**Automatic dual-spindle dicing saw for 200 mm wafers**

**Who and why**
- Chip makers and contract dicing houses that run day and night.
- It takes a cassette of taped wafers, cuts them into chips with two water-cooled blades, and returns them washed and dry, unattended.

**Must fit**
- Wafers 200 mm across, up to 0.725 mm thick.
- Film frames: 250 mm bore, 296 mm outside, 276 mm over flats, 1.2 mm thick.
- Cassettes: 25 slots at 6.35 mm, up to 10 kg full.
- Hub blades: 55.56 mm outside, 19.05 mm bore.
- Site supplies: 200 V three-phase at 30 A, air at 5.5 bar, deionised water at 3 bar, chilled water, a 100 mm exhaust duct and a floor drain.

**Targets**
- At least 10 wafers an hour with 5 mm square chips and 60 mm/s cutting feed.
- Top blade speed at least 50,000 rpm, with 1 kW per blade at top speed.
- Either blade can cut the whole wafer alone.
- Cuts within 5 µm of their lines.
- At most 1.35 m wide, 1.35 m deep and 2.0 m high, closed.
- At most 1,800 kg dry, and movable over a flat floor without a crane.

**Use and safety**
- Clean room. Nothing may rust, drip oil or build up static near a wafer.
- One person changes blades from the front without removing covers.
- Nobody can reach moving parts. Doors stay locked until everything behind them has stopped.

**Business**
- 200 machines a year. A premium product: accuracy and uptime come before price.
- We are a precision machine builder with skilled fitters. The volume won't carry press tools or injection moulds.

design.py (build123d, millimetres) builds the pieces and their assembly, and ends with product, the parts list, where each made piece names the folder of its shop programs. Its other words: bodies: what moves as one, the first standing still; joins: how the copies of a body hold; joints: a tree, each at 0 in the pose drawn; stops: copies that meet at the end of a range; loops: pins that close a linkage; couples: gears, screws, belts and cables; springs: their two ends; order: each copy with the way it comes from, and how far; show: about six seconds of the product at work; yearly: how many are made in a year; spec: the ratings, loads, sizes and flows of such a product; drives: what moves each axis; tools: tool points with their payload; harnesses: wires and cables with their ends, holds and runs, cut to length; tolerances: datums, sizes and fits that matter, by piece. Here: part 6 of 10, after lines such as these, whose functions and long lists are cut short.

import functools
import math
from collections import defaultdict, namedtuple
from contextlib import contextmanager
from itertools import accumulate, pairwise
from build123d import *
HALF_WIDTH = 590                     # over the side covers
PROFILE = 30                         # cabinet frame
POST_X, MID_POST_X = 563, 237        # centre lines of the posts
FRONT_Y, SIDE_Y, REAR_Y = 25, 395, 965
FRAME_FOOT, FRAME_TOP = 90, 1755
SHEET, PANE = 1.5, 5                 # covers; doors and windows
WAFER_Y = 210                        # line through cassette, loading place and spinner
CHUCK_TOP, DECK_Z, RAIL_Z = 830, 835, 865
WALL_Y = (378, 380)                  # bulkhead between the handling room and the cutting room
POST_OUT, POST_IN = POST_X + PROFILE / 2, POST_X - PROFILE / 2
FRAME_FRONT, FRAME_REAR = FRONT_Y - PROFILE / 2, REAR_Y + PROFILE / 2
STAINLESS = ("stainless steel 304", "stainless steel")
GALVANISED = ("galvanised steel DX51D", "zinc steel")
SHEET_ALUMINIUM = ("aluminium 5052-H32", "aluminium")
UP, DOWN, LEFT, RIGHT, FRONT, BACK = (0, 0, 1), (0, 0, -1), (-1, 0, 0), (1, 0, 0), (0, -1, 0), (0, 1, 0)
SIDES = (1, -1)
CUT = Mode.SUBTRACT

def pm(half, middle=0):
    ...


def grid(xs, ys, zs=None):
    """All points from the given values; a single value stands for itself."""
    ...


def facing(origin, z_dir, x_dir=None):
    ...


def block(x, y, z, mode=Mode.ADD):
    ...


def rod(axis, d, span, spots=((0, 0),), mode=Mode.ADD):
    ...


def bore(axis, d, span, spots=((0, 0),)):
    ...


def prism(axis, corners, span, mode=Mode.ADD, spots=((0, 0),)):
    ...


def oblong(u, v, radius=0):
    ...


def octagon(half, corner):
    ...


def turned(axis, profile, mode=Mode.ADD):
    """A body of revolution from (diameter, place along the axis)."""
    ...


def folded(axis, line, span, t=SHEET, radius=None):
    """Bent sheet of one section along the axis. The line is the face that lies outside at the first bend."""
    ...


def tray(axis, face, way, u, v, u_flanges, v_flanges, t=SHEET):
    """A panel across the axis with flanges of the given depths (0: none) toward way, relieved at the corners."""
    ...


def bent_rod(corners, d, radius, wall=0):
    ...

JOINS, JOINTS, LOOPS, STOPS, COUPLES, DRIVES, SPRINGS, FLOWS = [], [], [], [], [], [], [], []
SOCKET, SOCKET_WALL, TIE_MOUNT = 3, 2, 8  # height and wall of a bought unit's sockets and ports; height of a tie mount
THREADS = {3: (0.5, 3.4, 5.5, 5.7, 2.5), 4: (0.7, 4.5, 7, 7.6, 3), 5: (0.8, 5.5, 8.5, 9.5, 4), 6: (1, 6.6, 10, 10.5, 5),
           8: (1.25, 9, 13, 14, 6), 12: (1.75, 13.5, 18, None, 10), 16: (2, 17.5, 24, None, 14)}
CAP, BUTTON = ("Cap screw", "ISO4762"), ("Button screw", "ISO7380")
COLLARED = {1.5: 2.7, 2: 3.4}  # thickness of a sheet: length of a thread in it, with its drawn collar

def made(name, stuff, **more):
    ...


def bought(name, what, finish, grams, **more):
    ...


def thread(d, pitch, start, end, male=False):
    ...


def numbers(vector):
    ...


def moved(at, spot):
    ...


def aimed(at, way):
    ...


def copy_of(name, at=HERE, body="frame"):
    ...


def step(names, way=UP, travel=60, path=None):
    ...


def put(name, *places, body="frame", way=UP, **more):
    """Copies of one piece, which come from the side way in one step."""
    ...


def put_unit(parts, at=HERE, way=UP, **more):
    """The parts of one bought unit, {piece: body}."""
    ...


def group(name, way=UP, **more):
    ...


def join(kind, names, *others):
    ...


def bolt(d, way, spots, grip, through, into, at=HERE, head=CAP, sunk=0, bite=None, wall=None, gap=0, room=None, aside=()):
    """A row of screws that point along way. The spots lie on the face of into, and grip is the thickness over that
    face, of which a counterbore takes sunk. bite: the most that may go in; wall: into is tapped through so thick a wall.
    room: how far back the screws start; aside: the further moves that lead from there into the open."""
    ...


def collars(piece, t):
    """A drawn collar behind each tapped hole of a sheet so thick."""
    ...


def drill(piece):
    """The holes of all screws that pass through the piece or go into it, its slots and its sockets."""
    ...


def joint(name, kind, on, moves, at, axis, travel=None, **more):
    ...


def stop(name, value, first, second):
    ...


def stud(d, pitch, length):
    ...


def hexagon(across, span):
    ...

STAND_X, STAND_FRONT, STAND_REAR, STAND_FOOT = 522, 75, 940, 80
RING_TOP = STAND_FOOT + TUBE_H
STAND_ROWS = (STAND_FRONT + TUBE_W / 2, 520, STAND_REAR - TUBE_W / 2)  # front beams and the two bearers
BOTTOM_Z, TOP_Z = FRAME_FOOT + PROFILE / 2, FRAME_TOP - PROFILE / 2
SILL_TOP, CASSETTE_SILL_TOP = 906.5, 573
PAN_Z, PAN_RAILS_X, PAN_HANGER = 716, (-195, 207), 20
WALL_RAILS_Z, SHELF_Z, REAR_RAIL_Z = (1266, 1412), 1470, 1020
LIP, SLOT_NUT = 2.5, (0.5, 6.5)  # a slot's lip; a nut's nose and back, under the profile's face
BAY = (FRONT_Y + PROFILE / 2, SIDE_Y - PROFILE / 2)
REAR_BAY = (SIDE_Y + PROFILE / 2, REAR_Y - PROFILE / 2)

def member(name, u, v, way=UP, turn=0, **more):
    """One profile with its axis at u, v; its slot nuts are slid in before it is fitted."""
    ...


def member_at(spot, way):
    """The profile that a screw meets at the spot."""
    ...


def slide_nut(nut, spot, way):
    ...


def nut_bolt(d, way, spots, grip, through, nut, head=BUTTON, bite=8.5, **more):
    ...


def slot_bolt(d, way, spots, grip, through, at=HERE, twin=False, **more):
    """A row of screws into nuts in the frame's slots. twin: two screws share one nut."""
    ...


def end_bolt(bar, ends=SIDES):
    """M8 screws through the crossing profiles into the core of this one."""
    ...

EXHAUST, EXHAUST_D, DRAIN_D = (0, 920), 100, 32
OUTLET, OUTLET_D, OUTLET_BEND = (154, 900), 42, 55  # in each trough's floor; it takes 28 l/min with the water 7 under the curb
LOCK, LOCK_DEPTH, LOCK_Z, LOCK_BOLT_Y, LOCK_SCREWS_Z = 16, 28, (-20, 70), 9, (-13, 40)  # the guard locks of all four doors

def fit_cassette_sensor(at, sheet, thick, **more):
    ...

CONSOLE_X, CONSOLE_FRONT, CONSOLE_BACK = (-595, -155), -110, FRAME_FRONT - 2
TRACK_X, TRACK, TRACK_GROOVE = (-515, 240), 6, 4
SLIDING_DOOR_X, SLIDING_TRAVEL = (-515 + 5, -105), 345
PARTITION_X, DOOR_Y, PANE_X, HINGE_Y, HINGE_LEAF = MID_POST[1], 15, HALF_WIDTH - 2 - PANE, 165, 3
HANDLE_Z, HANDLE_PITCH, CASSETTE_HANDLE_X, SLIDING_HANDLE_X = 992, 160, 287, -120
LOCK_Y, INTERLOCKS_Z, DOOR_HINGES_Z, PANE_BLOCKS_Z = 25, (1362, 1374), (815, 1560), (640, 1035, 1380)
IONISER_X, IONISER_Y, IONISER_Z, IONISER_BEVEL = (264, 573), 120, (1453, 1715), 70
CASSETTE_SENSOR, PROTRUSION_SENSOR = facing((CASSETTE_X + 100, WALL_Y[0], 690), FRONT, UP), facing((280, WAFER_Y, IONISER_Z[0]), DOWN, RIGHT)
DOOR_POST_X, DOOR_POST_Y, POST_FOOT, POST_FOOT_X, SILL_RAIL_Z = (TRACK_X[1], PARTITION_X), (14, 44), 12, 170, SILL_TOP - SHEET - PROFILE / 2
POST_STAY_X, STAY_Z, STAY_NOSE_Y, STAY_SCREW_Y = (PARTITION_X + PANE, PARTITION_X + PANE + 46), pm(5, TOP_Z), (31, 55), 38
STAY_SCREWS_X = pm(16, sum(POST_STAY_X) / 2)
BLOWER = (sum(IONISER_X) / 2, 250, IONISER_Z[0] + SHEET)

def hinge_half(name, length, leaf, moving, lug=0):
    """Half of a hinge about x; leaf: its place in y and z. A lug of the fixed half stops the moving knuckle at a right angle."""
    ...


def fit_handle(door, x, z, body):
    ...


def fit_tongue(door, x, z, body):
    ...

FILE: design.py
def fit_doors():
    with group("middle door", RIGHT, travel=TRACK_X[1] - TRACK_X[0]):
        put("Sliding door", body="middle door")
        fit_handle("Sliding door", SLIDING_HANDLE_X, SILL_TOP + TRACK + 8 + HANDLE_PITCH / 2, "middle door")
        fit_tongue("Sliding door", SLIDING_DOOR_X[1] - LOCK / 2, INTERLOCKS_Z[0], "middle door")

    with group("bay hood", FRONT):
        put("Bay hood")
        for x, way in ((IONISER_X[0] - SHEET, LEFT), (IONISER_X[1], RIGHT)):
            join("weld", put("Bay hood cheek", Pos(x, 0, 0), way=way), "Bay hood")
        fit_cassette_sensor(PROTRUSION_SENSOR, "Bay hood", SHEET, aside=[(0, 0, -40), (0, -200, 0)])
        put("Ioniser", Pos(*BLOWER), path=[(0, 0, 40), (0, 200, 0)])
        bolt(4, UP, grid(pm(105), 0, 0), SHEET, "Bay hood", "Ioniser", Pos(*BLOWER), BUTTON)
    spots = grid((300, 520), WALL_Y[0], IONISER_Z[1] - 12) + grid(BLOWER[0], WALL_Y[0], IONISER_Z[0] + 12)
    bolt(3, FRONT, spots, 2, "Bulkhead", "Bay hood", head=BUTTON, bite=3, wall=COLLARED[SHEET])
    with group("partition", travel=1200):
        put("Door post", Pos(PARTITION_X, 0, 0))
        join("weld", put("Door post foot", Pos(0, BAY[0], 0), way=BACK), "Door post")
        put("Partition", Pos(PARTITION_X, 0, 0), way=RIGHT)
        bolt(4, LEFT, grid(PARTITION_X, 30, (960, 1690)), PANE, "Partition", "Door post", head=BUTTON, wall=12)
        for side, face, pane, z in zip((-1, 1), (TRACK_X[1], PARTITION_X), (0, PANE), INTERLOCKS_Z):
            lock = put("Door interlock", Pos(face + side * (pane + LOCK / 2), LOCK_Y, z), way=(side, 0, 0))
            bolt(4, (-side, 0, 0), grid(face, LOCK_Y + 7, [z + up for up in LOCK_SCREWS_Z]), pane + LOCK, lock + ["Partition"] * bool(pane), "Door post",
                 sunk=6, bite=6 + pane, wall=12)
    slot_bolt(4, LEFT, [(PARTITION_X, FRONT_Y, 620), *grid(PARTITION_X, (90, 330), DECK_Z - PROFILE / 2)], PANE, "Partition")
    slot_bolt(6, FRONT, grid((POST_FOOT_X + 12, MID_POST_X), BAY[0], SILL_RAIL_Z), POST_FOOT, "Door post foot", head=CAP)
    put("Door post stay")
    bolt(6, FRONT, grid(STAY_SCREWS_X, WALL_Y[0], TOP_Z), PROFILE + 2, member_at((0, WALL_Y[1], TOP_Z), BACK), "Door post stay", sunk=9, bite=17)
    for x in STAY_SCREWS_X:
        wall_opening(x, TOP_Z, THREADS[6][1])
    bolt(6, DOWN, [(sum(DOOR_POST_X) / 2, STAY_SCREW_Y, STAY_Z[0])], STAY_Z[1] - STAY_Z[0], "Door post stay", "Door post", bite=10)
    joint("middle door", "slide", "frame", "middle door", (SLIDING_HANDLE_X, DOOR_Y, SILL_TOP + TRACK), RIGHT, (0, SLIDING_TRAVEL))
    stop("middle door", 0, "Sliding door", "Lower track")
    stop("middle door", SLIDING_TRAVEL, "Sliding door", "Door post")

    put("Window block", *[Pos(POST_X, BAY[1], z) for z in PANE_BLOCKS_Z], way=RIGHT)
    slot_bolt(4, BACK, grid(POST_X, BAY[1], PANE_BLOCKS_Z), 15, "Window block", sunk=10)
    with group("bay glazing", RIGHT, travel=350):
        put("Bay window")
        with group("cassette door", FRONT):
            put("Cassette door", body="cassette door")
            join("glue", put("Cassette door side", Pos(PANE_X, 0, 0), body="cassette door", way=RIGHT), "Cassette door")  # solvent cement
            fit_handle("Cassette door", CASSETTE_HANDLE_X, HANDLE_Z, "cassette door")
            fit_tongue("Cassette door", PARTITION_X + PANE + LOCK / 2, INTERLOCKS_Z[1], "cassette door")
        for z in DOOR_HINGES_Z:
            at = facing((PANE_X + PANE + HINGE_LEAF, HINGE_Y, z), RIGHT, DOWN)
            hinge = put_unit({"Door hinge": "frame", "Door hinge leaf": "cassette door"}, at, RIGHT)
            for half, y, pane in zip(hinge, (13, -13), ("Bay window", "Cassette door side")):
                bolt(3, UP, grid(pm(16), y, -HINGE_LEAF), PANE, pane, half, at, BUTTON, bite=HINGE_LEAF, wall=HINGE_LEAF)
    bolt(4, LEFT, grid(PANE_X, BAY[1] - 9, PANE_BLOCKS_Z), PANE, "Bay window", "Window block", head=BUTTON)
    joint("cassette door", "hinge", "frame", "cassette door", numbers(at.position), UP, (0, 180), holds_by=hinge)


# ---------------------------------------------------------------- console
# Origin of its pieces: the middle of its front face, at the floor of the room.
CONSOLE = Pos(sum(CONSOLE_X) / 2, CONSOLE_FRONT, 0)
CONSOLE_HALF, CONSOLE_DEPTH, CONSOLE_BEND = (CONSOLE_X[1] - CONSOLE_X[0]) / 2, CONSOLE_BACK - CONSOLE_FRONT, 3
KEYBOARD_CASE_Z, CONSOLE_Z = (637.5, 906), (911, 1813.5)
RECESS_Z, RECESS, MONITOR_Z, MONITOR_DEPTH = (1086, 1546), 48, (1090, 1541), 44
BEZEL_X, BEZEL_Z, BEZEL, SCREEN = 203, (1198, 1520), 12, (304, 228)
BAR_Z, BAR_X, BAR_D, BAR_BEND = 1140, 198, 14, 26
BAR_PATH = [(-BAR_X, 0, 0), (-BAR_X, -42, 0), (BAR_X, -42, 0), (BAR_X, 0, 0)]
LAMP_X, LAMP_Z, LAMP_PITCH, LAMP_RIB = (3, 212), 1594, 54, 4.5
SWITCH_WINDOW = ((-171, -19), (953, 1047))
SWITCHES, STOP_BUTTON, SWITCH_HOLE = grid((-141, -95, -49), (978, 1022)), (135, 1005), 22.3
SWITCH_PANEL_Y, BUTTON_DEPTH, BUTTON_PINS, BUTTON_PIN_HOLE = 20, 38, grid(pm(5), pm(4)), 1.2
SWITCH_BOARD_SIZE, SWITCH_BOARD_THICK = (130, 110), 1.6
SWITCH_BOARD = facing((sum(SWITCH_WINDOW[0]) / 2, SWITCH_PANEL_Y + BUTTON_DEPTH, sum(SWITCH_WINDOW[1]) / 2), BACK, LEFT)
BOARD_BUTTONS = [moved(SWITCH_BOARD.inverse(), (x, 0, z))[:2] for x, z in SWITCHES]
SWITCH_HEADERS = {"J1": (30, -1), "J2": (45, 1)}  # place along the lower or upper edge
HEADER_PEGS, PEG_D, PEG_INSET = {"J1": pm(9.85), "J2": (0,)}, 3, 5.2  # angled Micro-Fit headers
FLAP_X, FLAP_Z, FLAP_DEPTH = 189, (675, 878), 22
DISK_SLOT = ((88, 102), (662, 764))
LID_HINGE = 300
# A gas spring behind the monitor balances it; shut, it is past centre and holds it down. Its pins in y and z
STAY_X, STAY_PINS, STAY_D, STAY_TUBE, STAY_EYE, STAY_SLOT = 205, ((77.5, 1213.5), (22.5, 1473.5)), 15, 145, 8, ((175, 215), (1230, 1490))
STAY_LENGTH, STAY = math.dist(*STAY_PINS), "gas spring 15/6, stroke 100, 160 N, with eyes on weld-on pins"


def console_section():
    x = CONSOLE_HALF
    return [(20 - x, CONSOLE_DEPTH), (-x, CONSOLE_DEPTH), (-x, 0), (x, 0), (x, CONSOLE_DEPTH), (x - 20, CONSOLE_DEPTH)]


@made("Console back", STAINLESS)
def make_console_back():
    with BuildPart() as plate:
        prism("y", oblong(pm(CONSOLE_HALF), (KEYBOARD_CASE_Z[0], CONSOLE_Z[1]), 2), (CONSOLE_DEPTH, CONSOLE_DEPTH + 2))
        drill("Console back")
    return plate.part


@made("Console shell", STAINLESS)
def make_console_shell():
    with BuildPart() as shell:
        folded("z", console_section(), (CONSOLE_Z[0], RECESS_Z[1]), radius=CONSOLE_BEND)
        block(pm(CONSOLE_HALF), (0, RECESS), RECESS_Z, CUT)
        prism("y", oblong(*SWITCH_WINDOW, 2), (0, SHEET), CUT)
        bore("y", SWITCH_HOLE, (0, SHEET), [STOP_BUTTON])
        collars("Console shell", SHEET)
        drill("Console shell")
    return shell.part


@made("Console head", STAINLESS)
def make_console_head():
    with BuildPart() as shell:
        folded("z", console_section(), (RECESS_Z[1], CONSOLE_Z[1]), radius=CONSOLE_BEND)
        collars("Console head", SHEET)
        drill("Console head")
    return shell.part


@made("Console lining", STAINLESS)
def make_console_lining():
    front, back, foot, top = SHEET + CONSOLE_BEND, RECESS + SHEET, RECESS_Z[0] - SHEET, RECESS_Z[1] + SHEET
    with BuildPart() as lining:
        folded("x", [(front, foot), (back, foot), (back, top), (front, top)], pm(CONSOLE_HALF - SHEET))
        prism("y", oblong(pm(70), (1370, 1490), 15), (RECESS, back), CUT)  # for the monitor's cable
        prism("y", oblong(*STAY_SLOT, 5), (RECESS, back), CUT)
        drill("Console lining")
    return lining.part


@made("Console lid", STAINLESS)
def make_console_lid():
    with BuildPart() as lid:
        prism("z", oblong(pm(CONSOLE_HALF), (0, CONSOLE_DEPTH), CONSOLE_BEND + SHEET), (0, SHEET))
    return lid.part


@made("Console floor", STAINLESS)
def make_console_floor():
    with BuildPart() as floor:
        add(make_console_lid())
        drill("Console floor")
    return floor.part


@made("Switch panel", ("stainless steel 304", "#2a2528 paint"))
def make_switch_panel():
    (left, right), (foot, top) = SWITCH_WINDOW
    with BuildPart() as panel:
        tray("y", SWITCH_PANEL_Y + SHEET, -1, (left - 4, right + 4), (foot - 4, top + 4), (SWITCH_PANEL_Y,) * 2, (SWITCH_PANEL_Y,) * 2)
        bore("y", SWITCH_HOLE, (SWITCH_PANEL_Y, SWITCH_PANEL_Y + SHEET), SWITCHES)
    return panel.part


SWITCH_THREAD = (22, 1, (0, 0, -SHEET), (0, 0, -12))


@bought("Push button", "snap-in push button 22 with a red LED and solder pins, 24 V 0.1 A", "#5a1e26 plastic", 16, material="PA6")
def make_push_button():
    with BuildPart() as button:
        turned("z", [(0, -BUTTON_DEPTH), (19, -BUTTON_DEPTH), (19, -16), (22, -15), (22, -6), (23.4, -SHEET - 0.6), (23.4, -SHEET), (22, -SHEET), (22, 0),
                     (29, 0), (28, 8), (23, 8), (23, 10), (0, 10)])
        turned("z", [(17, -13), (20, -13), (20, -0.5), (24, -0.5), (24, 0), (17, 0)], CUT)  # frees the sprung skirt
        with PolarLocations(11, 4):
            Box(3, 10, 13, align=(Align.CENTER, Align.CENTER, Align.MAX), mode=CUT)
        rod("z", BUTTON_PIN_HOLE - 0.2, (-BUTTON_DEPTH - 3.5, -BUTTON_DEPTH), BUTTON_PINS)
    return button.part


@made("Switch board", ("FR4", "green"))
def make_switch_board():
    span = (0, SWITCH_BOARD_THICK)
    with BuildPart() as board:
        prism("z", oblong(*(pm(size / 2) for size in SWITCH_BOARD_SIZE), BOARD_CORNER), span)
        bore("z", BUTTON_PIN_HOLE, span, [(x + u, y + v) for x, y in BOARD_BUTTONS for u, v in BUTTON_PINS])
        for ref, (x, side) in SWITCH_HEADERS.items():
            bore("z", PEG_D, span, [(x + peg, side * (SWITCH_BOARD_SIZE[1] / 2 - PEG_INSET)) for peg in HEADER_PEGS[ref]])
    return board.part


@bought("Switch nut", "ring nut M22 x 1", "black plastic", 2, threads=[thread(22, 1, (0, 0, -SHEET), (0, 0, -SHEET - 6))])
def make_switch_nut():
    with BuildPart() as nut:
        prism("z", octagon(14, 8), (-SHEET - 6, -SHEET))
        bore("z", 22, (-12, 0))
    return nut.part


@bought("Stop button body", "emergency stop button 22, latching, two NC contacts, 24 V", "black plastic", 40, threads=[thread(*SWITCH_THREAD, True)])
def make_stop_button_body():
    with BuildPart() as body:
        turned("z", [(0, -42), (19, -42), (19, -12), (22, -12), (22, 0), (30, 0), (28, 16), (10.1, 16), (10.1, 12), (16.1, 12), (16.1, 4), (0, 4)])
    return body.part


@bought("Stop button", "emergency stop button 22, latching, two NC contacts, 24 V", "#d42a3c plastic", 14)
def make_stop_button():
    with BuildPart() as mushroom:
        turned("z", [(0, 8), (16, 8), (16, 12), (10, 12), (10, 22), (30, 22), (38, 26), (38, 33), (33, 36), (0, 37)])
    return mushroom.part


@bought("Signal lamp", "flat three-tier LED signal lamp 209 x 162, 24 V 9 W", "#d5d9de plastic", 180)
def make_signal_lamp():
    half = (LAMP_X[1] - LAMP_X[0]) / 2
    with BuildPart() as lens:
        prism("y", oblong(pm(half), pm(1.5 * LAMP_PITCH), 1.5), (-5, 0))
        prism("x", oblong((-5, -2), pm(0.75)), pm(half), CUT, grid(0, pm(LAMP_PITCH / 2)))
        ribs = [tier * LAMP_PITCH + k * LAMP_RIB for tier in (-1, 0, 1) for k in range(-5, 6)]
        prism("x", [(-5, -2), (-4.7, 0), (-5, 2)], pm(half), CUT, grid(0, ribs))
        drill("Signal lamp")
    return lens.part


@bought("Monitor hinge", "continuous friction hinge 300, 5 N m", "stainless steel", 150)
def make_monitor_hinge():
    return hinge_half("Monitor hinge", LID_HINGE, ((0, 20), (0, 2.5)), False)


@bought("Monitor hinge leaf", "continuous friction hinge 300, 5 N m", "stainless steel", 120)
def make_monitor_hinge_leaf():
    return hinge_half("Monitor hinge leaf", LID_HINGE, ((0, 20), (-2.5, 0)), True)


@bought("Gas spring tube", STAY, "black paint", 75)
def make_gas_spring_tube():
    with BuildPart() as tube:
        turned("z", [(0, 5), (6, 5), (6, 14), (STAY_D, 16), (STAY_D, STAY_TUBE), (6.06, STAY_TUBE), (6.06, STAY_TUBE - 15), (12.06, STAY_TUBE - 15),
                     (12.06, 20), (0, 20)])
        rod("x", 13, pm(STAY_EYE / 2))
        bore("x", 6.06, pm(STAY_EYE / 2))
    return tube.part


@bought("Gas spring rod", STAY, "chrome", 45)
def make_gas_spring_rod():
    with BuildPart() as plunger:
        turned("z", [(0, 21), (12, 21), (12, 31), (6, 31), (6, STAY_LENGTH - 5), (0, STAY_LENGTH - 5)])
        rod("x", 13, pm(STAY_EYE / 2), [(0, STAY_LENGTH)])
        bore("x", 6.06, pm(STAY_EYE / 2), [(0, STAY_LENGTH)])
    return plunger.part


@bought("Gas spring pin", STAY, "stainless steel", 15, material="stainless steel 304")
def make_gas_spring_pin():
    """A shouldered pin with its clip, on a foot that is welded to the wall."""
    shoulder, foot = STAY_EYE / 2 + 0.6, CONSOLE_HALF - 0.5 - SHEET - STAY_X
    with BuildPart() as pin:
        turned("x", [(0, -shoulder - 1.5), (10, -shoulder - 1.5), (10, -shoulder), (6, -shoulder), (6, shoulder), (10, shoulder), (10, foot - 2), (24, foot - 2),
                     (24, foot), (0, foot)])
    return pin.part


@bought("Flap hinge", "continuous friction hinge 300 with a stop at 90 degrees, 2 N m", "stainless steel", 150)
def make_flap_hinge():
    return hinge_half("Flap hinge", LID_HINGE, ((0, 20), (0, 2.5)), False, lug=60)


@bought("Flap hinge leaf", "continuous friction hinge 300 with a stop at 90 degrees, 2 N m", "stainless steel", 120)
def make_flap_hinge_leaf():
    return hinge_half("Flap hinge leaf", LID_HINGE, ((0, 20), (-2.5, 0)), True, lug=60)


@made("Monitor case", STAINLESS)
def make_monitor_case():
    with BuildPart() as case:
        tray("y", 0, 1, pm(CONSOLE_HALF - 1), MONITOR_Z, (MONITOR_DEPTH,) * 2, (MONITOR_DEPTH,) * 2)
        prism("y", oblong(pm(BEZEL_X - 19), (BEZEL_Z[0] + 19, BEZEL_Z[1] - 19), 2), (0, SHEET), CUT)
        prism("y", oblong((167, 179), (1181, 1185), 1.5), (0, SHEET), CUT)
        drill("Monitor case")
    return case.part


@bought("Touch panel", "15 inch touch monitor, 24 V 30 W", "#22242e plastic", 3000)
def make_touch_panel():
    with BuildPart() as panel:
        prism("y", oblong(pm(BEZEL_X), BEZEL_Z, 5), (-BEZEL, 0))
        chamfer(panel.faces().sort_by(Axis.Y)[0].edges(), 2)
        block(pm(BEZEL_X - 21), (0, MONITOR_DEPTH - 10), (BEZEL_Z[0] + 21, BEZEL_Z[1] - 21))
        block(pm(SCREEN[0] / 2), (-BEZEL, 3 - BEZEL), pm(SCREEN[1] / 2, sum(BEZEL_Z) / 2), CUT)
        drill("Touch panel")
    return panel.part


@bought("Screen", "15 inch touch monitor, 24 V 30 W", "#58585c plastic", 340)
def make_screen():
    with BuildPart() as glass:
        block(pm(SCREEN[0] / 2), (1 - BEZEL, 3 - BEZEL), pm(SCREEN[1] / 2, sum(BEZEL_Z) / 2))
    return glass.part


@made("Monitor bar", ("stainless steel 304", "chrome"))
def make_monitor_bar():
    with BuildPart() as bar:
        bent_rod(BAR_PATH, BAR_D, BAR_BEND)
        drill("Monitor bar")
    return bar.part


@made("Keyboard case", STAINLESS)
def make_keyboard_case():
    ledge = FLAP_Z[0] - 5
    with BuildPart() as case:
        folded("z", console_section(), KEYBOARD_CASE_Z, radius=CONSOLE_BEND)
        block(pm(FLAP_X + 2.5), (0, SHEET), (ledge - 3.5, FLAP_Z[1] + 2.5), CUT)
        folded("x", [(0, ledge - 10), (0, ledge), (FLAP_DEPTH + 2, ledge)], pm(FLAP_X))
        block((CONSOLE_HALF - SHEET, CONSOLE_HALF), *DISK_SLOT, CUT)
        collars("Keyboard case", SHEET)
        drill("Keyboard case")
    return case.part


@made("Keyboard flap", STAINLESS)
def make_keyboard_flap():
    with BuildPart() as flap:
        tray("y", 0, 1, pm(FLAP_X), FLAP_Z, (FLAP_DEPTH,) * 2, (FLAP_DEPTH,) * 2)
        bore("y", 5, (0, SHEET), [(0, FLAP_Z[1] - 15)])
        drill("Keyboard flap")
    return flap.part


@bought("Keyboard", "compact keyboard 330 x 140, 5 V 0.5 W", "#b9b6ac plastic", 480)
def make_keyboard():
    with BuildPart() as keyboard:
        prism("y", oblong(pm(165), pm(70), 5), (0, 13))
        with Locations(*grid([19 * (k - 7.5) for k in range(16)], 15, [19 * (k - 2.5) for k in range(6)])):
            Box(16, 4, 16)
    return keyboard.part


@bought("Disk drive", "slim 3.5 inch disk drive, 5 V 2 W", "black plastic", 180)
def make_disk_drive():
    (front, back), (foot, top) = DISK_SLOT
    with BuildPart() as case:
        block((CONSOLE_HALF - 125, CONSOLE_HALF - 2), (front + 0.5, back - 0.5), (foot + 0.5, top - 0.5))
        block(pm(40, CONSOLE_HALF - 75), (front + 0.5, back - 0.5), (KEYBOARD_CASE_Z[0], foot + 0.5))
        block((CONSOLE_HALF - 40, CONSOLE_HALF), pm(2, (front + back) / 2), (foot + 6, top - 6), CUT)
        drill("Disk drive")
    return case.part


@contextmanager
def hinged_lid(body, lid, hinge, case, z, turn, angle):
    """A lid is built up with its hinge, and then screwed into its case."""
    at = CONSOLE * Pos(0, 2.5, z) * Rot(0, turn, 0)
    with group(body, FRONT):
        put(lid, CONSOLE, body=body)
        hinge = put_unit({hinge: "frame", f"{hinge} leaf": body}, at, aimed(at, UP))
        bolt(3, UP, grid(pm(100), 12, -2.5), SHEET, lid, hinge[1], at, BUTTON, bite=2.5, wall=2.5)
        yield
    bolt(3, DOWN, grid(pm(130), 12, 2.5), SHEET, case, hinge[0], at, BUTTON, bite=2.5, wall=2.5)
    joint(body, "hinge", "frame", body, numbers(at.position), aimed(at, LEFT), (0, angle), holds_by=hinge)
    stop(body, 0, *hinge[::-1])


def fit_gas_spring():
    foot, top = (CONSOLE * Pos(STAY_X, *spot) for spot in STAY_PINS)
    at = facing(foot.position, top.position - foot.position, RIGHT)
    pins = [copy_of("Gas spring pin", foot * Pos(0.5, 0, 0)), copy_of("Gas spring pin", top * Pos(-0.5, 0, 0), "monitor")]
    halves = [copy_of(f"Gas spring {half}", at, f"gas spring {half}") for half in ("tube", "rod")]
    step(halves + pins, path=[(-12, 0, 0), (0, 22, 0), (-8, 0, 0), (0, 120, 0)])  # the pins are welded in first, and the spring is clipped on
    for pin, wall in zip(pins, ("Console shell", "Monitor case")):
        join("weld", pin, wall)
    joint("gas spring swing", "hinge", "frame", "gas spring tube", numbers(foot.position), RIGHT)
    joint("gas spring stroke", "slide", "gas spring tube", "gas spring rod", numbers(foot.position), aimed(at, UP))
    LOOPS.append({"between": ["gas spring rod", "monitor"], "at": numbers(top.position), "axis": RIGHT})

def fit_console():
    back = pm(CONSOLE_HALF - 12)
    put("Console back", CONSOLE, way=FRONT)
    slot_bolt(6, BACK, grid(-POST_X, FRAME_FRONT, (700, 1680)) + [(-220, FRAME_FRONT, SILL_TOP - SHEET - PROFILE / 2)], 2, "Console back")
    with group("console", FRONT, travel=130):
        put("Console shell", CONSOLE)
        join("weld", put("Console lining", CONSOLE, travel=750), "Console shell")
        join("weld", put("Console head", CONSOLE), "Console shell")
        join("weld", put("Console lid", CONSOLE * Pos(0, 0, CONSOLE_Z[1])), "Console head")
        join("weld", put("Switch panel", CONSOLE, way=BACK, travel=130), "Console shell")
        buttons = put("Push button", *[CONSOLE * facing((x, SWITCH_PANEL_Y, z), FRONT, RIGHT) for x, z in SWITCHES], way=FRONT, travel=70)
        join("snap", buttons, "Switch panel")
        join("solder", put("Switch board", CONSOLE * SWITCH_BOARD, way=BACK, travel=70), *buttons)
        at = CONSOLE * facing((STOP_BUTTON[0], 0, STOP_BUTTON[1]), FRONT)
        put_unit({"Stop button body": "frame", "Stop button": "frame"}, at, FRONT)
        put("Switch nut", at, way=BACK)
        at = CONSOLE * Pos(sum(LAMP_X) / 2, 0, LAMP_Z + 1.5 * LAMP_PITCH)
        put("Signal lamp", at, way=FRONT)
        bolt(3, FRONT, grid(pm(80), 0, 0), SHEET, "Console head", "Signal lamp", at, BUTTON, bite=3.5, wall=4.3)
        with hinged_lid("monitor", "Monitor case", "Monitor hinge", "Console lining", MONITOR_Z[1] + 2.5, 0, 108):
            put_unit({"Touch panel": "monitor", "Screen": "monitor"}, CONSOLE, FRONT)
            bolt(4, FRONT, grid(pm(BEZEL_X - 10), 0, (BEZEL_Z[0] + 10, BEZEL_Z[1] - 10)), SHEET, "Monitor case", "Touch panel", CONSOLE, BUTTON)
            put("Monitor bar", CONSOLE * Pos(0, 0, BAR_Z), body="monitor", way=FRONT)
            bolt(6, FRONT, grid(pm(BAR_X), 0, BAR_Z), SHEET, "Monitor case", "Monitor bar", CONSOLE, BUTTON, bite=9)
        fit_gas_spring()
    for shell, rows in (("Console shell", (950, 1360)), ("Console head", 1780)):
        bolt(3, FRONT, grid(back, CONSOLE_DEPTH, rows), 2, "Console back", shell, CONSOLE, BUTTON, bite=3, wall=COLLARED[SHEET])
    with group("keyboard case", FRONT, travel=130):
        put("Keyboard case", CONSOLE)
        join("weld", put("Console floor", CONSOLE * Pos(0, 0, KEYBOARD_CASE_Z[0] - SHEET), way=DOWN), "Keyboard case")
        with hinged_lid("keyboard flap", "Keyboard flap", "Flap hinge", "Keyboard case", FLAP_Z[0] - 2.5, 180, 90):
            join("glue", put("Keyboard", CONSOLE * Pos(0, SHEET, sum(FLAP_Z) / 2), body="keyboard flap", way=BACK), "Keyboard flap")  # foam tape
        put("Disk drive", CONSOLE, travel=280)
        bolt(3, UP, grid(pm(30, CONSOLE_HALF - 75), sum(DISK_SLOT[0]) / 2, KEYBOARD_CASE_Z[0]), SHEET, "Console floor", "Disk drive", CONSOLE, BUTTON)
    bolt(3, FRONT, grid(back, CONSOLE_DEPTH, (655, 866)), 2, "Console back", "Keyboard case", CONSOLE, BUTTON, bite=3, wall=COLLARED[SHEET],
         room=39, aside=[(-500, 0, 0)])


# ---------------------------------------------------------------- side, rear and top covers
COVER_Z, COVER_LIP, ROOF_X, ROOF_NUT_X = (868, FRAME_TOP + SHEET), 11, 514, 508
SIDE_COVER_Y = (BAY[1] + 2, FRAME_REAR + SHEET)
VENT, VENTS = (36, 6), grid((520, 573, 637, 690), [1539 + 12.5 * k for k in range(13)])
LATCH, LATCH_REACH, POCKET, POCKET_SIZE = (460, 925), HALF_WIDTH - POST_IN, (625, 1045), (36, 100)
SERVICE_WINDOWS = (((515, 560), (188, 212)), ((-560, -525), (300, 320)), ((-560, -483), (410, 460)),
                   ((-395, -285), (280, 330)))  # mains, air, water and coolant, the spinner's hoses
REAR_SEAM, INLET_X, INLET_Y, INLET_Z = REAR_RAIL_Z - 12, (526, POST_OUT - 2), (690, 905), (FRAME_FOOT + PROFILE, 345)


@made("Right cover", STAINLESS)
def make_right_cover():
    with BuildPart() as cover:
        tray("x", 0, -1, SIDE_COVER_Y, COVER_Z, (COVER_LIP, 40), (COVER_LIP, HALF_WIDTH - ROOF_X - 1))
        prism("x", oblong(pm(VENT[0] / 2), pm(VENT[1] / 2), 2.5), (-SHEET, 0), CUT, VENTS)
        bore("x", SWITCH_HOLE, (-SHEET, 0), [LATCH])
        drill("Right cover")
    return cover.part


@made("Left cover", STAINLESS)
def make_left_cover():
    with BuildPart() as cover:
        tray("x", 0, 1, SIDE_COVER_Y, COVER_Z, (COVER_LIP, 40), (COVER_LIP, HALF_WIDTH - ROOF_X - 1))
        prism("x", oblong(pm(POCKET_SIZE[0] / 2 + 0.2), pm(POCKET_SIZE[1] / 2 + 0.2), 4), (0, SHEET), CUT, [POCKET])
        drill("Left cover")
    return cover.part


@made("Spinner cover", STAINLESS)
def make_spinner_cover():
    """Its foot steps in and goes on as an apron past the deck's edge, behind the lower cover."""
    span, frame = (FRAME_FRONT + 2, WALL_Y[0]), HALF_WIDTH - POST_OUT
    with BuildPart() as cover:
        tray("x", 0, 1, span, COVER_Z, (COVER_LIP,) * 2, (frame / 2, HALF_WIDTH + CONSOLE_X[1]))
        folded("y", [(frame / 2, COVER_Z[0] + SHEET), (frame, COVER_Z[0] + SHEET), (frame, DECK_Z - PROFILE)], (span[0] + 3.3, span[1] - 3.3))
        drill("Spinner cover")
    return cover.part


@bought("Cover latch", "quarter-turn latch 22", "chrome", 45, threads=[thread(*SWITCH_THREAD, True)])
def make_cover_latch():
    with BuildPart() as latch:
        turned("z", [(0, -LATCH_REACH), (19, -LATCH_REACH), (19, -12), (22, -12), (22, 0), (28, 0), (26, 2.5), (0, 2.5)])
        block(pm(7), pm(1), (0.5, 2.5), CUT)
        drill("Cover latch")
    return latch.part


@bought("Latch cam", "cam 45 for a quarter-turn latch", "zinc steel", 18)
def make_latch_cam():
    with BuildPart() as cam:
        prism("z", oblong((-42, 9), pm(9), 4), (-LATCH_REACH - 3, -LATCH_REACH))
        drill("Latch cam")
    return cam.part


@bought("Pocket pull", "recessed pull 110 x 46, self-adhesive", "#55565a plastic", 25)
def make_pocket_pull():
    y, z = (size / 2 for size in POCKET_SIZE)
    with BuildPart() as pull:
        prism("x", oblong(pm(y + 5), pm(z + 5), 6), (-2, 0))
        prism("x", oblong(pm(y), pm(z), 4), (0, 18))
        prism("x", oblong(pm(y - 2), pm(z - 2), 3), (-2, 16), CUT)
    return pull.part


@made("Roof", STAINLESS)
def make_roof():
    with BuildPart() as roof:
        folded("y", [(-ROOF_X, -15), (-ROOF_X, SHEET), (ROOF_X, SHEET), (ROOF_X, -15)], (REAR_BAY[0] + 2, REAR_BAY[1] - 2))
        block(pm(ROOF_X - 3.3), (WALL_Y[0], FRAME_REAR + SHEET), (0, SHEET))
        drill("Roof")
    return roof.part


@made("Upper rear cover", STAINLESS)
def make_upper_rear_cover():
    with BuildPart() as cover:
        prism("y", oblong(pm(POST_IN + 1), (REAR_SEAM + 1, FRAME_TOP - 0.5), 2), (0, SHEET))
        prism("y", oblong(pm(VENT[0] / 2), pm(VENT[1] / 2), 2.5), (0, SHEET), CUT, [(200 - y, z) for y, z in VENTS])
        drill("Upper rear cover")
    return cover.part


@made("Lower rear cover", STAINLESS)
def make_lower_rear_cover():
    with BuildPart() as cover:
        prism("y", oblong(pm(POST_IN + 1), (FRAME_FOOT, REAR_SEAM - 1), 2), (0, SHEET))
        bore("y", OUTLET_D + 6, (0, SHEET), grid(pm(OUTLET[0]), PAN_Z - OUTLET_BEND - 5))
        for window in SERVICE_WINDOWS:
            prism("y", oblong(*window, 5), (0, SHEET), CUT)
        bore("y", EXHAUST_D + 6, (0, SHEET), [EXHAUST])
        bore("y", 46, (0, SHEET), [MAIN_SWITCH[::2]])
        drill("Lower rear cover")
    return cover.part


@made("Inlet box", STAINLESS)
def make_inlet_box():
    deep = INLET_X[1] - INLET_X[0] - SHEET
    with BuildPart() as box:
        tray("x", INLET_X[0], 1, INLET_Y, INLET_Z, (deep - SHEET,) * 2, (deep,) * 2)
        collars("Inlet box", SHEET)
        drill("Inlet box")
    return box.part


@made("Inlet box lid", STAINLESS)
def make_inlet_box_lid():
    face, front, rear = INLET_X[1], INLET_Y[0] - SHEET, INLET_Y[1] + SHEET
    with BuildPart() as lid:
        folded("z", [(face - 14, front), (face, front), (face, rear), (face - 14, rear)], INLET_Z)
        drill("Inlet box lid")
    return lid.part


def fit_covers():
    for z in (REAR_RAIL_Z, TOP_Z):
        end_bolt(member("Cross rail", REAR_Y, z, BACK))
    slide_nut("Slot earth clamp", (terminals("Terminal row", BACK, 5, 1).at[0], REAR_BAY[1], TOP_Z), BACK)
    join("clamp", "Slot earth clamp", "Cross rail")
    with group("right cover", path=[(0, 0, 20), (100, 0, 0)]):
        at = facing((HALF_WIDTH, *LATCH), RIGHT, UP)
        put("Right cover", Pos(HALF_WIDTH, 0, 0))
        weld_earth_stud("Right cover", (HALF_WIDTH - SHEET, DIN_RAIL_Y - TERMINAL_Y, EARTH_Z), LEFT)
        put("Cover latch", at, way=RIGHT)
        put("Switch nut", at, way=LEFT)
        bolt(6, UP, [(0, 0, -LATCH_REACH)], 3, put("Latch cam", at, way=LEFT), "Cover latch", at, BUTTON, bite=8)
    with group("left cover", LEFT, travel=100):
        put("Left cover", Pos(-HALF_WIDTH, 0, 0))
        weld_earth_stud("Left cover", (SHEET - HALF_WIDTH, DIN_RAIL_Y + TERMINAL_Y, EARTH_Z), RIGHT)
        join("glue", put("Pocket pull", Pos(-HALF_WIDTH, *POCKET), way=LEFT), "Left cover")
    for side, cover in zip(SIDES, ("Right cover", "Left cover")):
        for spot in grid(side * ROOF_NUT_X, (SIDE_Y, REAR_Y), FRAME_TOP):  # each takes the roof too
            slide_nut("Twin slot nut M4", spot, DOWN)
        nut_bolt(4, DOWN, grid(side * (ROOF_NUT_X + 20), (SIDE_Y, REAR_Y), FRAME_TOP), SHEET, cover, "Twin slot nut M4")
        slot_bolt(4, FRONT, [(side * POST_X, FRAME_REAR, 940)], SHEET, cover)
    put("Spinner cover", Pos(-HALF_WIDTH, 0, 0), way=LEFT, travel=450)
    slot_bolt(4, DOWN, grid(-POST_X, pm(120, WAFER_Y), FRAME_TOP), SHEET, "Spinner cover")
    slot_bolt(4, RIGHT, grid(-POST_OUT, pm(120, WAFER_Y), DECK_Z - PROFILE / 2), SHEET, "Spinner cover")
    with group("roof"):
        put("Roof", Pos(0, 0, FRAME_TOP))
        weld_earth_stud("Roof", (-230, 860, FRAME_TOP), DOWN)
    nut_bolt(4, DOWN, grid(pm(ROOF_NUT_X - 20), (SIDE_Y, REAR_Y), FRAME_TOP), SHEET, "Roof", "Twin slot nut M4")
    with group("upper rear cover", BACK):
        put("Upper rear cover", Pos(0, FRAME_REAR, 0))
        weld_earth_stud("Upper rear cover", (-185, FRAME_REAR, EARTH_Z), FRONT)
    put("Lower rear cover", Pos(0, FRAME_REAR, 0), way=BACK)
    for cover, rows in (("Upper rear cover", (REAR_RAIL_Z, TOP_Z)), ("Lower rear cover", (BOTTOM_Z, PAN_Z - PROFILE / 2))):
        slot_bolt(4, FRONT, grid(pm(400), FRAME_REAR, rows), SHEET, cover)


# ---------------------------------------------------------------- mains inlet, drive shelf and utility panel
SHELF, SHELF_ROW_Y, UNIT_DEPTH, DIN_RAIL_Y, DIN_RAIL, TERMINAL_Y = 2, 665, 170, 885, 1010, 33
SHELF_TOP = SHELF_Z + SHELF
CABLE_DUCT_Y, WIRE_DUCT_Y, DUCT_X, DUCT_WALL = (420, 500), (790, 830), 445, 2
DROP_OPENING, RISER_OPENING = (pm(105), (464, 496)), ((DUCT_X + 3, POST_IN - 3), (421, 491))
HANGER_X, HANGER_Y, HANGER_Z = 205, (420, 555), 1370
TRAY, TRAY_Y, TRAY_Z = 3, (REAR_BAY[0] + 2, 505), (460, SHELF_Z - 3)
UTILITY_X, UTILITY_Y, UTILITY_TOP, UTILITY, AIR_HALF = -471, (570, 850), 730, 4, 75
DUMP_VALVE_X = (AIR_HALF, 110)
WATER_STATIONS, WATER_PORT_Z, WATER_HALF = (80, 40, 0, -40, -70, -88), 19, (103, 25)
DISTRIBUTOR, DISTRIBUTOR_HALF, DISTRIBUTOR_WAYS = facing((-190, 776, SHELF_Z), DOWN, RIGHT), (20, 37), range(-28, 29, 14)
MAIN_SWITCH, SWITCH_CASE, GLAND_D = (POST_IN - 40, FRAME_REAR, 820), (55, 40, 70), 25  # half the case's height and width, its depth
MAINS_GLAND, RISER_GLAND, STAND_EARTH = (546, INLET_Y[1], 200), (546, 760, INLET_Z[1]), (STAND_X, STAND_ROWS[2] - 22, 150)
INLET_TERMINALS = facing((INLET_X[0] + SHEET, RISER_GLAND[1], 262), RIGHT, BACK)
BOARD_SIZE, BOARD_THICK, BOARD_CORNER, BOARD_HOLES, SPACER = (260, 160), 2, 3, grid(pm(92), pm(56)), 10
SHELF_BUSH, BUSH_D = (528, 800, SHELF_TOP), 38
EARTH_COLLAR, EARTH_Z, EARTH_STUDS = 8, 1660, {}
BOARD = Pos(0, SHELF_ROW_Y, SHELF_TOP + SPACER)
# A valve island has one air inlet and one cable. Its slots, from that end on: valves with two outlets, ejectors with a vacuum switch
# and a check valve that keeps the vacuum when the air is dumped, and sockets for the sensors nearby, each with the inputs that it gives.
# half: across; high: base and valves.
Island = namedtuple("Island", "pitch half high slots")
ISLANDS = {
    "Valve manifold": Island(18, 42, (28, 54), {
        "SPIN_VAC": ("SPIN_HELD",), "SPIN_LIFT": (), "SPIN_DRY": (), "spinner lift": ("SPIN_UP", "SPIN_DOWN"), "WAFER_VAC": ("WAFER_HELD",),
        "SEAT_VAC": (), "CLAMPS": (), "chuck brush 1": ("EARTHED",), "chuck brush 2": ("SPARE",), "AIR_CURTAIN": (), "arms": (), "air pressure": ("AIR_OK",)}),
    "Lower arm valves": Island(11, 22, (26, 32), {
        "lower hand": ("LOWER_UP", "LOWER_DOWN"), "LOWER_HAND": (), "HALF_STROKE": (), "gripper": ("GRIPPED",), "GRIPPER": (), "LOWER_VAC": ("LOWER_HELD",)}),
    "Upper arm valves": Island(11, 22, (26, 32), {"UPPER_VAC": ("UPPER_HELD",), "UPPER_HAND": (), "upper hand": ("UPPER_UP", "UPPER_DOWN")}),
    "Centring valves": Island(11, 22, (26, 32), {"FRONT_RAIL": (), "REAR_RAIL": (), "centring 1": ("RAIL1_OPEN",), "centring 2": ("RAIL2_OPEN",)}),
}
ISLAND_EAR, VALVE_PORTS_Z, LOWER_VALVES_Z, UPPER_VALVES_Z, CENTRING_VALVES = 10, (9, 20), 1122, 1233, (305, 690)


def island_end(name):
    return ISLANDS[name].pitch * len(ISLANDS[name].slots) / 2


def slot_place(name, slot):
    return island_end(name) - ISLANDS[name].pitch * (list(ISLANDS[name].slots).index(slot) + 0.5)


def island_valves(name):
    return [slot for slot in ISLANDS[name].slots if slot.isupper()]


def island_nets(name):
    return {name: ("+24V", *island_valves(name), *(net for nets in ISLANDS[name].slots.values() for net in nets), "GND")}


VALVES = [slot for name in ISLANDS for slot in island_valves(name)]
WATER_VALVES, SIGNAL_LAMPS = ("WASH", "CURTAIN", "BLADE1", "BLADE2"), ("RED", "AMBER", "GREEN")
# The interface board's Micro-Fit headers: the cables of each, and their nets in the order of the pins.
FRONT_HEADERS = {
    "J3": {"console": ("+24V", *(f"{net}{k}" for k in range(1, len(SWITCHES) + 1) for net in ("LAMP", "KEY")), *SIGNAL_LAMPS, "GND")},
    "J4": island_nets("Valve manifold"),
    "J5": {"water": ("+24V", *WATER_VALVES, *(f"FLOW{k}" for k in range(1, 6)), "GND")},
    "J6": island_nets("Lower arm valves"),
    "J7": {"link": ("RS485_A", "RS485_B", "GND")},
    "J8": island_nets("Upper arm valves"),
    **{ref: {f"breakage {n}": ("+24V", f"BREAK{n}", "GND"), f"front brush {n}": (f"FEED{n}",), f"rear brush {n}": (f"TOUCH{n}",)}
       for ref, n in (("J9", 2), ("J10", 1))},
    "J11": {"ready lamp": ("+24V", "READY"), "ioniser": ("+24V", "IONISER", "GND")},
    "J12": island_nets("Centring valves"),
}
HEADERS = {"J1": {"supply": ("24V_IN", "GND")}, "J2": {"safety": ("SAFE", "ARM")}, "J13": {"touch stop": ("CLEAR1", "CLEAR2", "GND")}, **FRONT_HEADERS}
HEADER_PITCH, HEADER_GAP, HEADER_Y, HEADER_HIGH = 3, 9, BOARD_SIZE[1] / 2 - 10, 10


def header_pins(ref):
    return [net for nets in HEADERS[ref].values() for net in nets]


def header_columns(ref):
    return math.ceil(len(header_pins(ref)) / 2)


def header_spots():
    """The middle of each header on the board."""
    widths = [HEADER_PITCH * header_columns(ref) + HEADER_GAP for ref in FRONT_HEADERS]
    front = {ref: (end - (wide + sum(widths)) / 2, -HEADER_Y) for ref, wide, end in zip(FRONT_HEADERS, widths, accumulate(widths))}
    return {"J1": (-115, HEADER_Y), "J2": (115, HEADER_Y), "J13": (80, HEADER_Y), **front}


@made("Drive shelf", GALVANISED)
def make_drive_shelf():
    (near, far), depth = RISER_OPENING
    front, rear = REAR_BAY[0] + 2, REAR_BAY[1] - 2
    with BuildPart() as shelf:
        folded("x", [(front, 40), (front, 0), (rear, 0), (rear, 40)], pm(POST_OUT - 2), SHELF)
        for opening in (DROP_OPENING, ((near, far), depth), ((-far, -near), depth)):
            prism("z", oblong(*opening, 10), (0, SHELF), CUT)
        collars("Drive shelf", SHELF)
        drill("Drive shelf")
    return shelf.part


@made("Loop hanger", GALVANISED)
def make_loop_hanger():
    """Carries the fixed ends of both heads' loops."""
    (front, rear), foot = HANGER_Y, HANGER_Z - SHELF
    with BuildPart() as hanger:
        folded("x", [(front + 25, SHELF_Z), (front, SHELF_Z), (front, foot), (rear, foot)], pm(HANGER_X), SHELF)
        drill("Loop hanger")
    return hanger.part


@made("Riser tray", SHEET_ALUMINIUM)
def make_riser_tray():
    with BuildPart() as strip:
        prism("x", oblong(TRAY_Y, TRAY_Z, 5), (0, TRAY))
        drill("Riser tray")
    return strip.part


def slotted_duct(span, high):
    with BuildPart() as duct:
        block(pm(DUCT_X), span, (0, high))
        block(pm(DUCT_X), (span[0] + DUCT_WALL, span[1] - DUCT_WALL), (DUCT_WALL, high), CUT)
        prism("y", oblong(pm(4), (12, high)), span, CUT, grid(range(15 - DUCT_X, DUCT_X, 20), 0))
    return duct.part


@bought("Cable duct", "slotted PVC wiring duct 80 x 40, self-adhesive", "grey plastic", 330)
def make_cable_duct():
    with BuildPart() as duct:
        add(slotted_duct(CABLE_DUCT_Y, 40))
        prism("z", oblong(*DROP_OPENING, 10), (0, DUCT_WALL), CUT)
    return duct.part


@bought("Wire duct", "slotted PVC wiring duct 40 x 60, self-adhesive", "grey plastic", 300)
def make_wire_duct():
    return slotted_duct(WIRE_DUCT_Y, 60)


# name: width, height, x of each copy
SHELF_UNITS = {"Spindle inverter": (110, 160, (450, -450)), "Servo drive": (55, 150, (-220, -285, -350)),
               "Stepper drive rack": (240, 160, (260,)), "Camera hub": (40, 130, (-160,))}


def boxed_unit(name):
    """A louvred case on a foot plate. Motors and signals plug in at its front, the supply at its rear."""
    wide, high, _ = SHELF_UNITS[name]
    with BuildPart() as unit:
        block(pm(wide / 2), pm(UNIT_DEPTH / 2 + 12), (0, 3))
        prism("z", oblong(pm(wide / 2), pm(UNIT_DEPTH / 2), 3), (3, high))
        with Locations(*grid(0, range(-30, 31, 10), high - 1)):
            Box(wide - 16, 4, 2, mode=CUT)
        drill(name)
    return unit.part


@bought("Spindle inverter", "high-frequency inverter 200 V 1500 W, 1000 Hz, with brake resistor, safe stop 1 and a standstill monitor on the motor's voltage",
        "#3a3d42 plastic", 2900)
def make_spindle_inverter():
    return boxed_unit("Spindle inverter")


@bought("Servo drive", "servo drive 200 V 750 W with safe torque off", "#d9d6cc plastic", 1300)
def make_servo_drive():
    return boxed_unit("Servo drive")


@bought("Stepper drive rack", "eight-axis stepper drive 24 V 250 W with safe torque off", "zinc steel", 4200)
def make_stepper_drive_rack():
    return boxed_unit("Stepper drive rack")


@bought("Camera hub", "network switch that powers two cameras, 24 V 15 W", "#3a3d42 plastic", 600)
def make_camera_hub():
    return boxed_unit("Camera hub")


@made("Interface board", ("FR4", "green"))
def make_interface_board():
    with BuildPart() as board:
        prism("z", oblong(*(pm(size / 2) for size in BOARD_SIZE), BOARD_CORNER), (0, BOARD_THICK))
        bore("z", 3.2, (0, BOARD_THICK), BOARD_HOLES)
    return board.part


@bought("Board spacer", "hexagon spacer M3 x 10, male and female", "nickel", 2, threads=stud(3, 0.5, 5))
def make_board_spacer():
    with BuildPart() as spacer:
        hexagon(5.5, (0, SPACER))
        rod("z", 3, (-5, 0))
        drill("Board spacer")
    return spacer.part


@bought("Fan", "axial fan 120 x 38 on a foot, 24 V 7 W", "black plastic", 330)
def make_fan():
    middle = (0, 130)
    with BuildPart() as fan:
        prism("x", oblong(pm(60), pm(60, middle[1]), 6), (0, 38))
        bore("x", 115, (0, 38), [middle])
        rod("x", 46, (2, 38), [middle])
        with Locations(*[Pos(19, *middle) * Rot(angle, 0, 0) * Pos(0, 0, 38) * Rot(0, 0, 40) for angle in range(0, 360, 72)]):
            Box(30, 1.5, 34)
        block((35, 38), pm(59), pm(3, middle[1]))
        prism("y", [(-22, 0), (3, 0), (3, 71), (0, 71), (0, 3), (-22, 3)], pm(50))
        drill("Fan")
    return fan.part


@bought("DIN rail", "top hat rail 35 x 7.5", "zinc steel", 330)
def make_din_rail():
    half = [(13.5, 0), (13.5, 6.5), (17.5, 6.5), (17.5, 7.5), (12.5, 7.5), (12.5, 1)]
    with BuildPart() as rail:
        prism("x", half + [(-y, z) for y, z in half[::-1]], pm(DIN_RAIL / 2))
        drill("DIN rail")
    return rail.part


Device = namedtuple("Device", "x wide high shoulder poles")  # a row of terminals on each shoulder
RAIL_DEVICES = {"Safety relay": Device(-425, 150, 110, 72, 24), "Terminal row": Device(-270, 150, 48, 31, 24), "Power supply": Device(-135, 84, 125, 80, 6),
                "Control breaker": Device(-50, 54, 78, 50, 6), "Drive breakers": Device(100, 224, 78, 50, 16), "Contactor": Device(255, 64, 92, 60, 8),
                "Mains filter": Device(345, 96, 90, 58, 6), "Main breaker": Device(435, 72, 78, 50, 4)}


def rail_device(name):
    _, wide, high, shoulder, poles = RAIL_DEVICES[name]
    side = [(17.5, 7.5), (17.5, 6.5), (15.5, 6.5), (15.5, 4), (42, 4), (42, shoulder), (23, shoulder), (23, high)]
    with BuildPart() as device:
        prism("x", side + [(-y, z) for y, z in side[::-1]], pm(wide / 2))
        bore("z", 4, (shoulder - 5, high), grid([wide * (k + 0.5) / poles - wide / 2 for k in range(poles)], pm(TERMINAL_Y)))
    return device.part


@bought("Main breaker", "three-pole earth leakage breaker 200 V 30 A with an earth terminal, with rail clip", "#d9d6cc plastic", 420)
def make_main_breaker():
    return rail_device("Main breaker")


@bought("Mains filter", "three-phase mains filter 200 V 30 A with earth terminals, with rail clip", "aluminium", 900)
def make_mains_filter():
    return rail_device("Mains filter")


@bought("Contactor", "three-pole contactor 200 V 32 A with a mirror contact, coil 24 V 3 W, with rail clip", "#3a3d42 plastic", 480)
def make_contactor():
    return rail_device("Contactor")


@bought("Drive breakers", "three three-pole circuit breakers 200 V 10 A on a busbar, with earth terminals, with rail clip", "#d9d6cc plastic", 1250)
def make_drive_breakers():
    return rail_device("Drive breakers")


@bought("Control breaker", "two-pole circuit breaker 200 V 6 A with twin and earth terminals, with rail clip", "#d9d6cc plastic", 280)
def make_control_breaker():
    return rail_device("Control breaker")


@bought("Power supply", "power supply 200 V to 24 V 480 W, with rail clip", "aluminium", 1300)
def make_power_supply():
    return rail_device("Power supply")


@bought("Terminal row", "24 V distribution terminals with fuses 15 A, 4 A, 2 A and two of 1 A, earth terminals, 0 V earthed, with rail clip", "grey plastic", 330)
def make_terminal_row():
    return rail_device("Terminal row")


@bought("Safety relay", "modular safety relay for a stop button, four guard locks and two standstill signals, with instant and delayed outputs, "
        "24 V 6 W, with rail clip", "yellow plastic", 800)
def make_safety_relay():
    return rail_device("Safety relay")


@bought("Main switch knob", "lockable three-pole main switch 200 V 32 A in a closed case with two glands and an earth terminal", "#d42a3c plastic", 30)
def make_main_switch_knob():
    with BuildPart() as knob:
        turned("z", [(0, -12), (22, -12), (22, 0), (42, 0), (42, 8), (34, 12), (0, 12)])
        prism("z", oblong(pm(19), pm(5), 3), (8, 28))
        bore("y", 8, pm(5), [(10, 20)])  # for a padlock
    return knob.part


@bought("Main switch", "lockable three-pole main switch 200 V 32 A in a closed case with two glands and an earth terminal", "yellow plastic", 380)
def make_main_switch():
    high, wide, deep = SWITCH_CASE
    with BuildPart() as switch:
        prism("z", oblong(pm(high), pm(wide), 3), (-deep, 0))
        block((0, high + 56), (wide - 3, wide), (-PROFILE, 0))
        bore("z", 22, (-12, 0))
        drill("Main switch")
    return switch.part


@bought("Inlet terminals", "finger-safe terminal block 200 V 41 A, three poles and three bridged earth poles", "grey plastic", 110)
def make_inlet_terminals():
    with BuildPart() as terminal_block:
        block(pm(44), pm(8), (0, 3))
        prism("z", oblong(pm(34), pm(15), 2), (0, 32))
        bore("z", 5, (26, 32), grid(range(-25, 26, 10), pm(8)))
        drill("Inlet terminals")
    return terminal_block.part


@bought("Mains gland", "cable gland M25 with lock nut", "grey plastic", 14, threads=stud(GLAND_D, 1.5, 9))
def make_mains_gland():
    with BuildPart() as gland:
        turned("z", [(0, -9), (GLAND_D, -9), (GLAND_D, 0), (28, 0), (28, 20), (20, 26), (0, 26)])
        hexagon(30, (0, 5))
        hexagon(30, (9, 18))
        bore("z", MAINS_CABLE.d + 0.1, (-9, 26))
    return gland.part


@bought("Gland nut", "cable gland M25 with lock nut", "grey plastic", 3, threads=[thread(GLAND_D, 1.5, (0, 0, -SHEET), (0, 0, -SHEET - 6))])
def make_gland_nut():
    with BuildPart() as nut:
        hexagon(32, (-SHEET - 6, -SHEET))
        bore("z", GLAND_D, (-9, 0))
    return nut.part


def earth_post(foot, way=1):
    """The lug lies between collar and nut."""
    rod("z", 5, (-way * foot, way * 18))
    hexagon(10, (0, way * EARTH_COLLAR))
    hexagon(8, (way * (EARTH_COLLAR + 1.5), way * (EARTH_COLLAR + 5.5)))


@bought("Earth stud", "earthing stud M5 with collar and nut", "brass", 9, threads=stud(5, 0.8, 6))
def make_earth_stud():
    with BuildPart() as post:
        earth_post(6)
    return post.part


@bought("Welded earth stud", "stainless earthing weld stud M5 with collar and nut", "stainless steel", 8, material="stainless steel 304")
def make_welded_earth_stud():
    with BuildPart() as post:
        earth_post(0)
    return post.part


@bought("Slot earth clamp", "earthing clamp M5 for slot 8, whose toothed head bites through the anodising", "zinc steel", 14)
def make_slot_earth_clamp():
    with BuildPart() as post:
        block(pm(8), pm(6.5), (LIP, SLOT_NUT[1]))
        earth_post(LIP, -1)
    return post.part


def weld_earth_stud(sheet, spot, way):
    EARTH_STUDS[sheet], = put("Welded earth stud", facing(spot, way), way=way, travel=25)
    join("weld", EARTH_STUDS[sheet], sheet)


@bought("Tie mount", "cable tie mount on an M5 stud", "black plastic", 3, threads=stud(5, 0.8, 7))
def make_tie_mount():
    with BuildPart() as mount:
        prism("z", oblong(pm(7), pm(6), 2), (0, TIE_MOUNT))
        block(pm(3), pm(6), (2.5, TIE_MOUNT - 2.5), CUT)
        rod("z", 5, (-7, 0))
    return mount.part


@bought("Grommet", "sealing grommet 8 for a cable of 3.5", "black rubber", 0.5, material="rubber EPDM")
def make_grommet():
    with BuildPart() as grommet:
        turned("z", [(3.6, -3), (9, -3), (9.5, -2), (8, -2), (8, 0), (11, 0), (10, 1), (3.6, 1)])
    return grommet.part


@bought("Open grommet", "open grommet 38 for 2 mm sheet", "black rubber", 6, material="rubber EPDM")
def make_open_grommet():
    with BuildPart() as grommet:
        turned("z", [(BUSH_D - 5, -SHELF - 2), (BUSH_D + 1, -SHELF - 2), (BUSH_D + 2, -SHELF), (BUSH_D, -SHELF), (BUSH_D, 0), (BUSH_D + 6, 0),
                     (BUSH_D + 4, 2), (BUSH_D - 5, 2)])
    return grommet.part


@made("Utility panel", GALVANISED)
def make_utility_panel():
    with BuildPart() as panel:
        folded("y", [(-45, 0), (UTILITY, 0), (UTILITY, UTILITY_TOP - RING_TOP)], UTILITY_Y, UTILITY, 4)
        drill("Utility panel")
    return panel.part
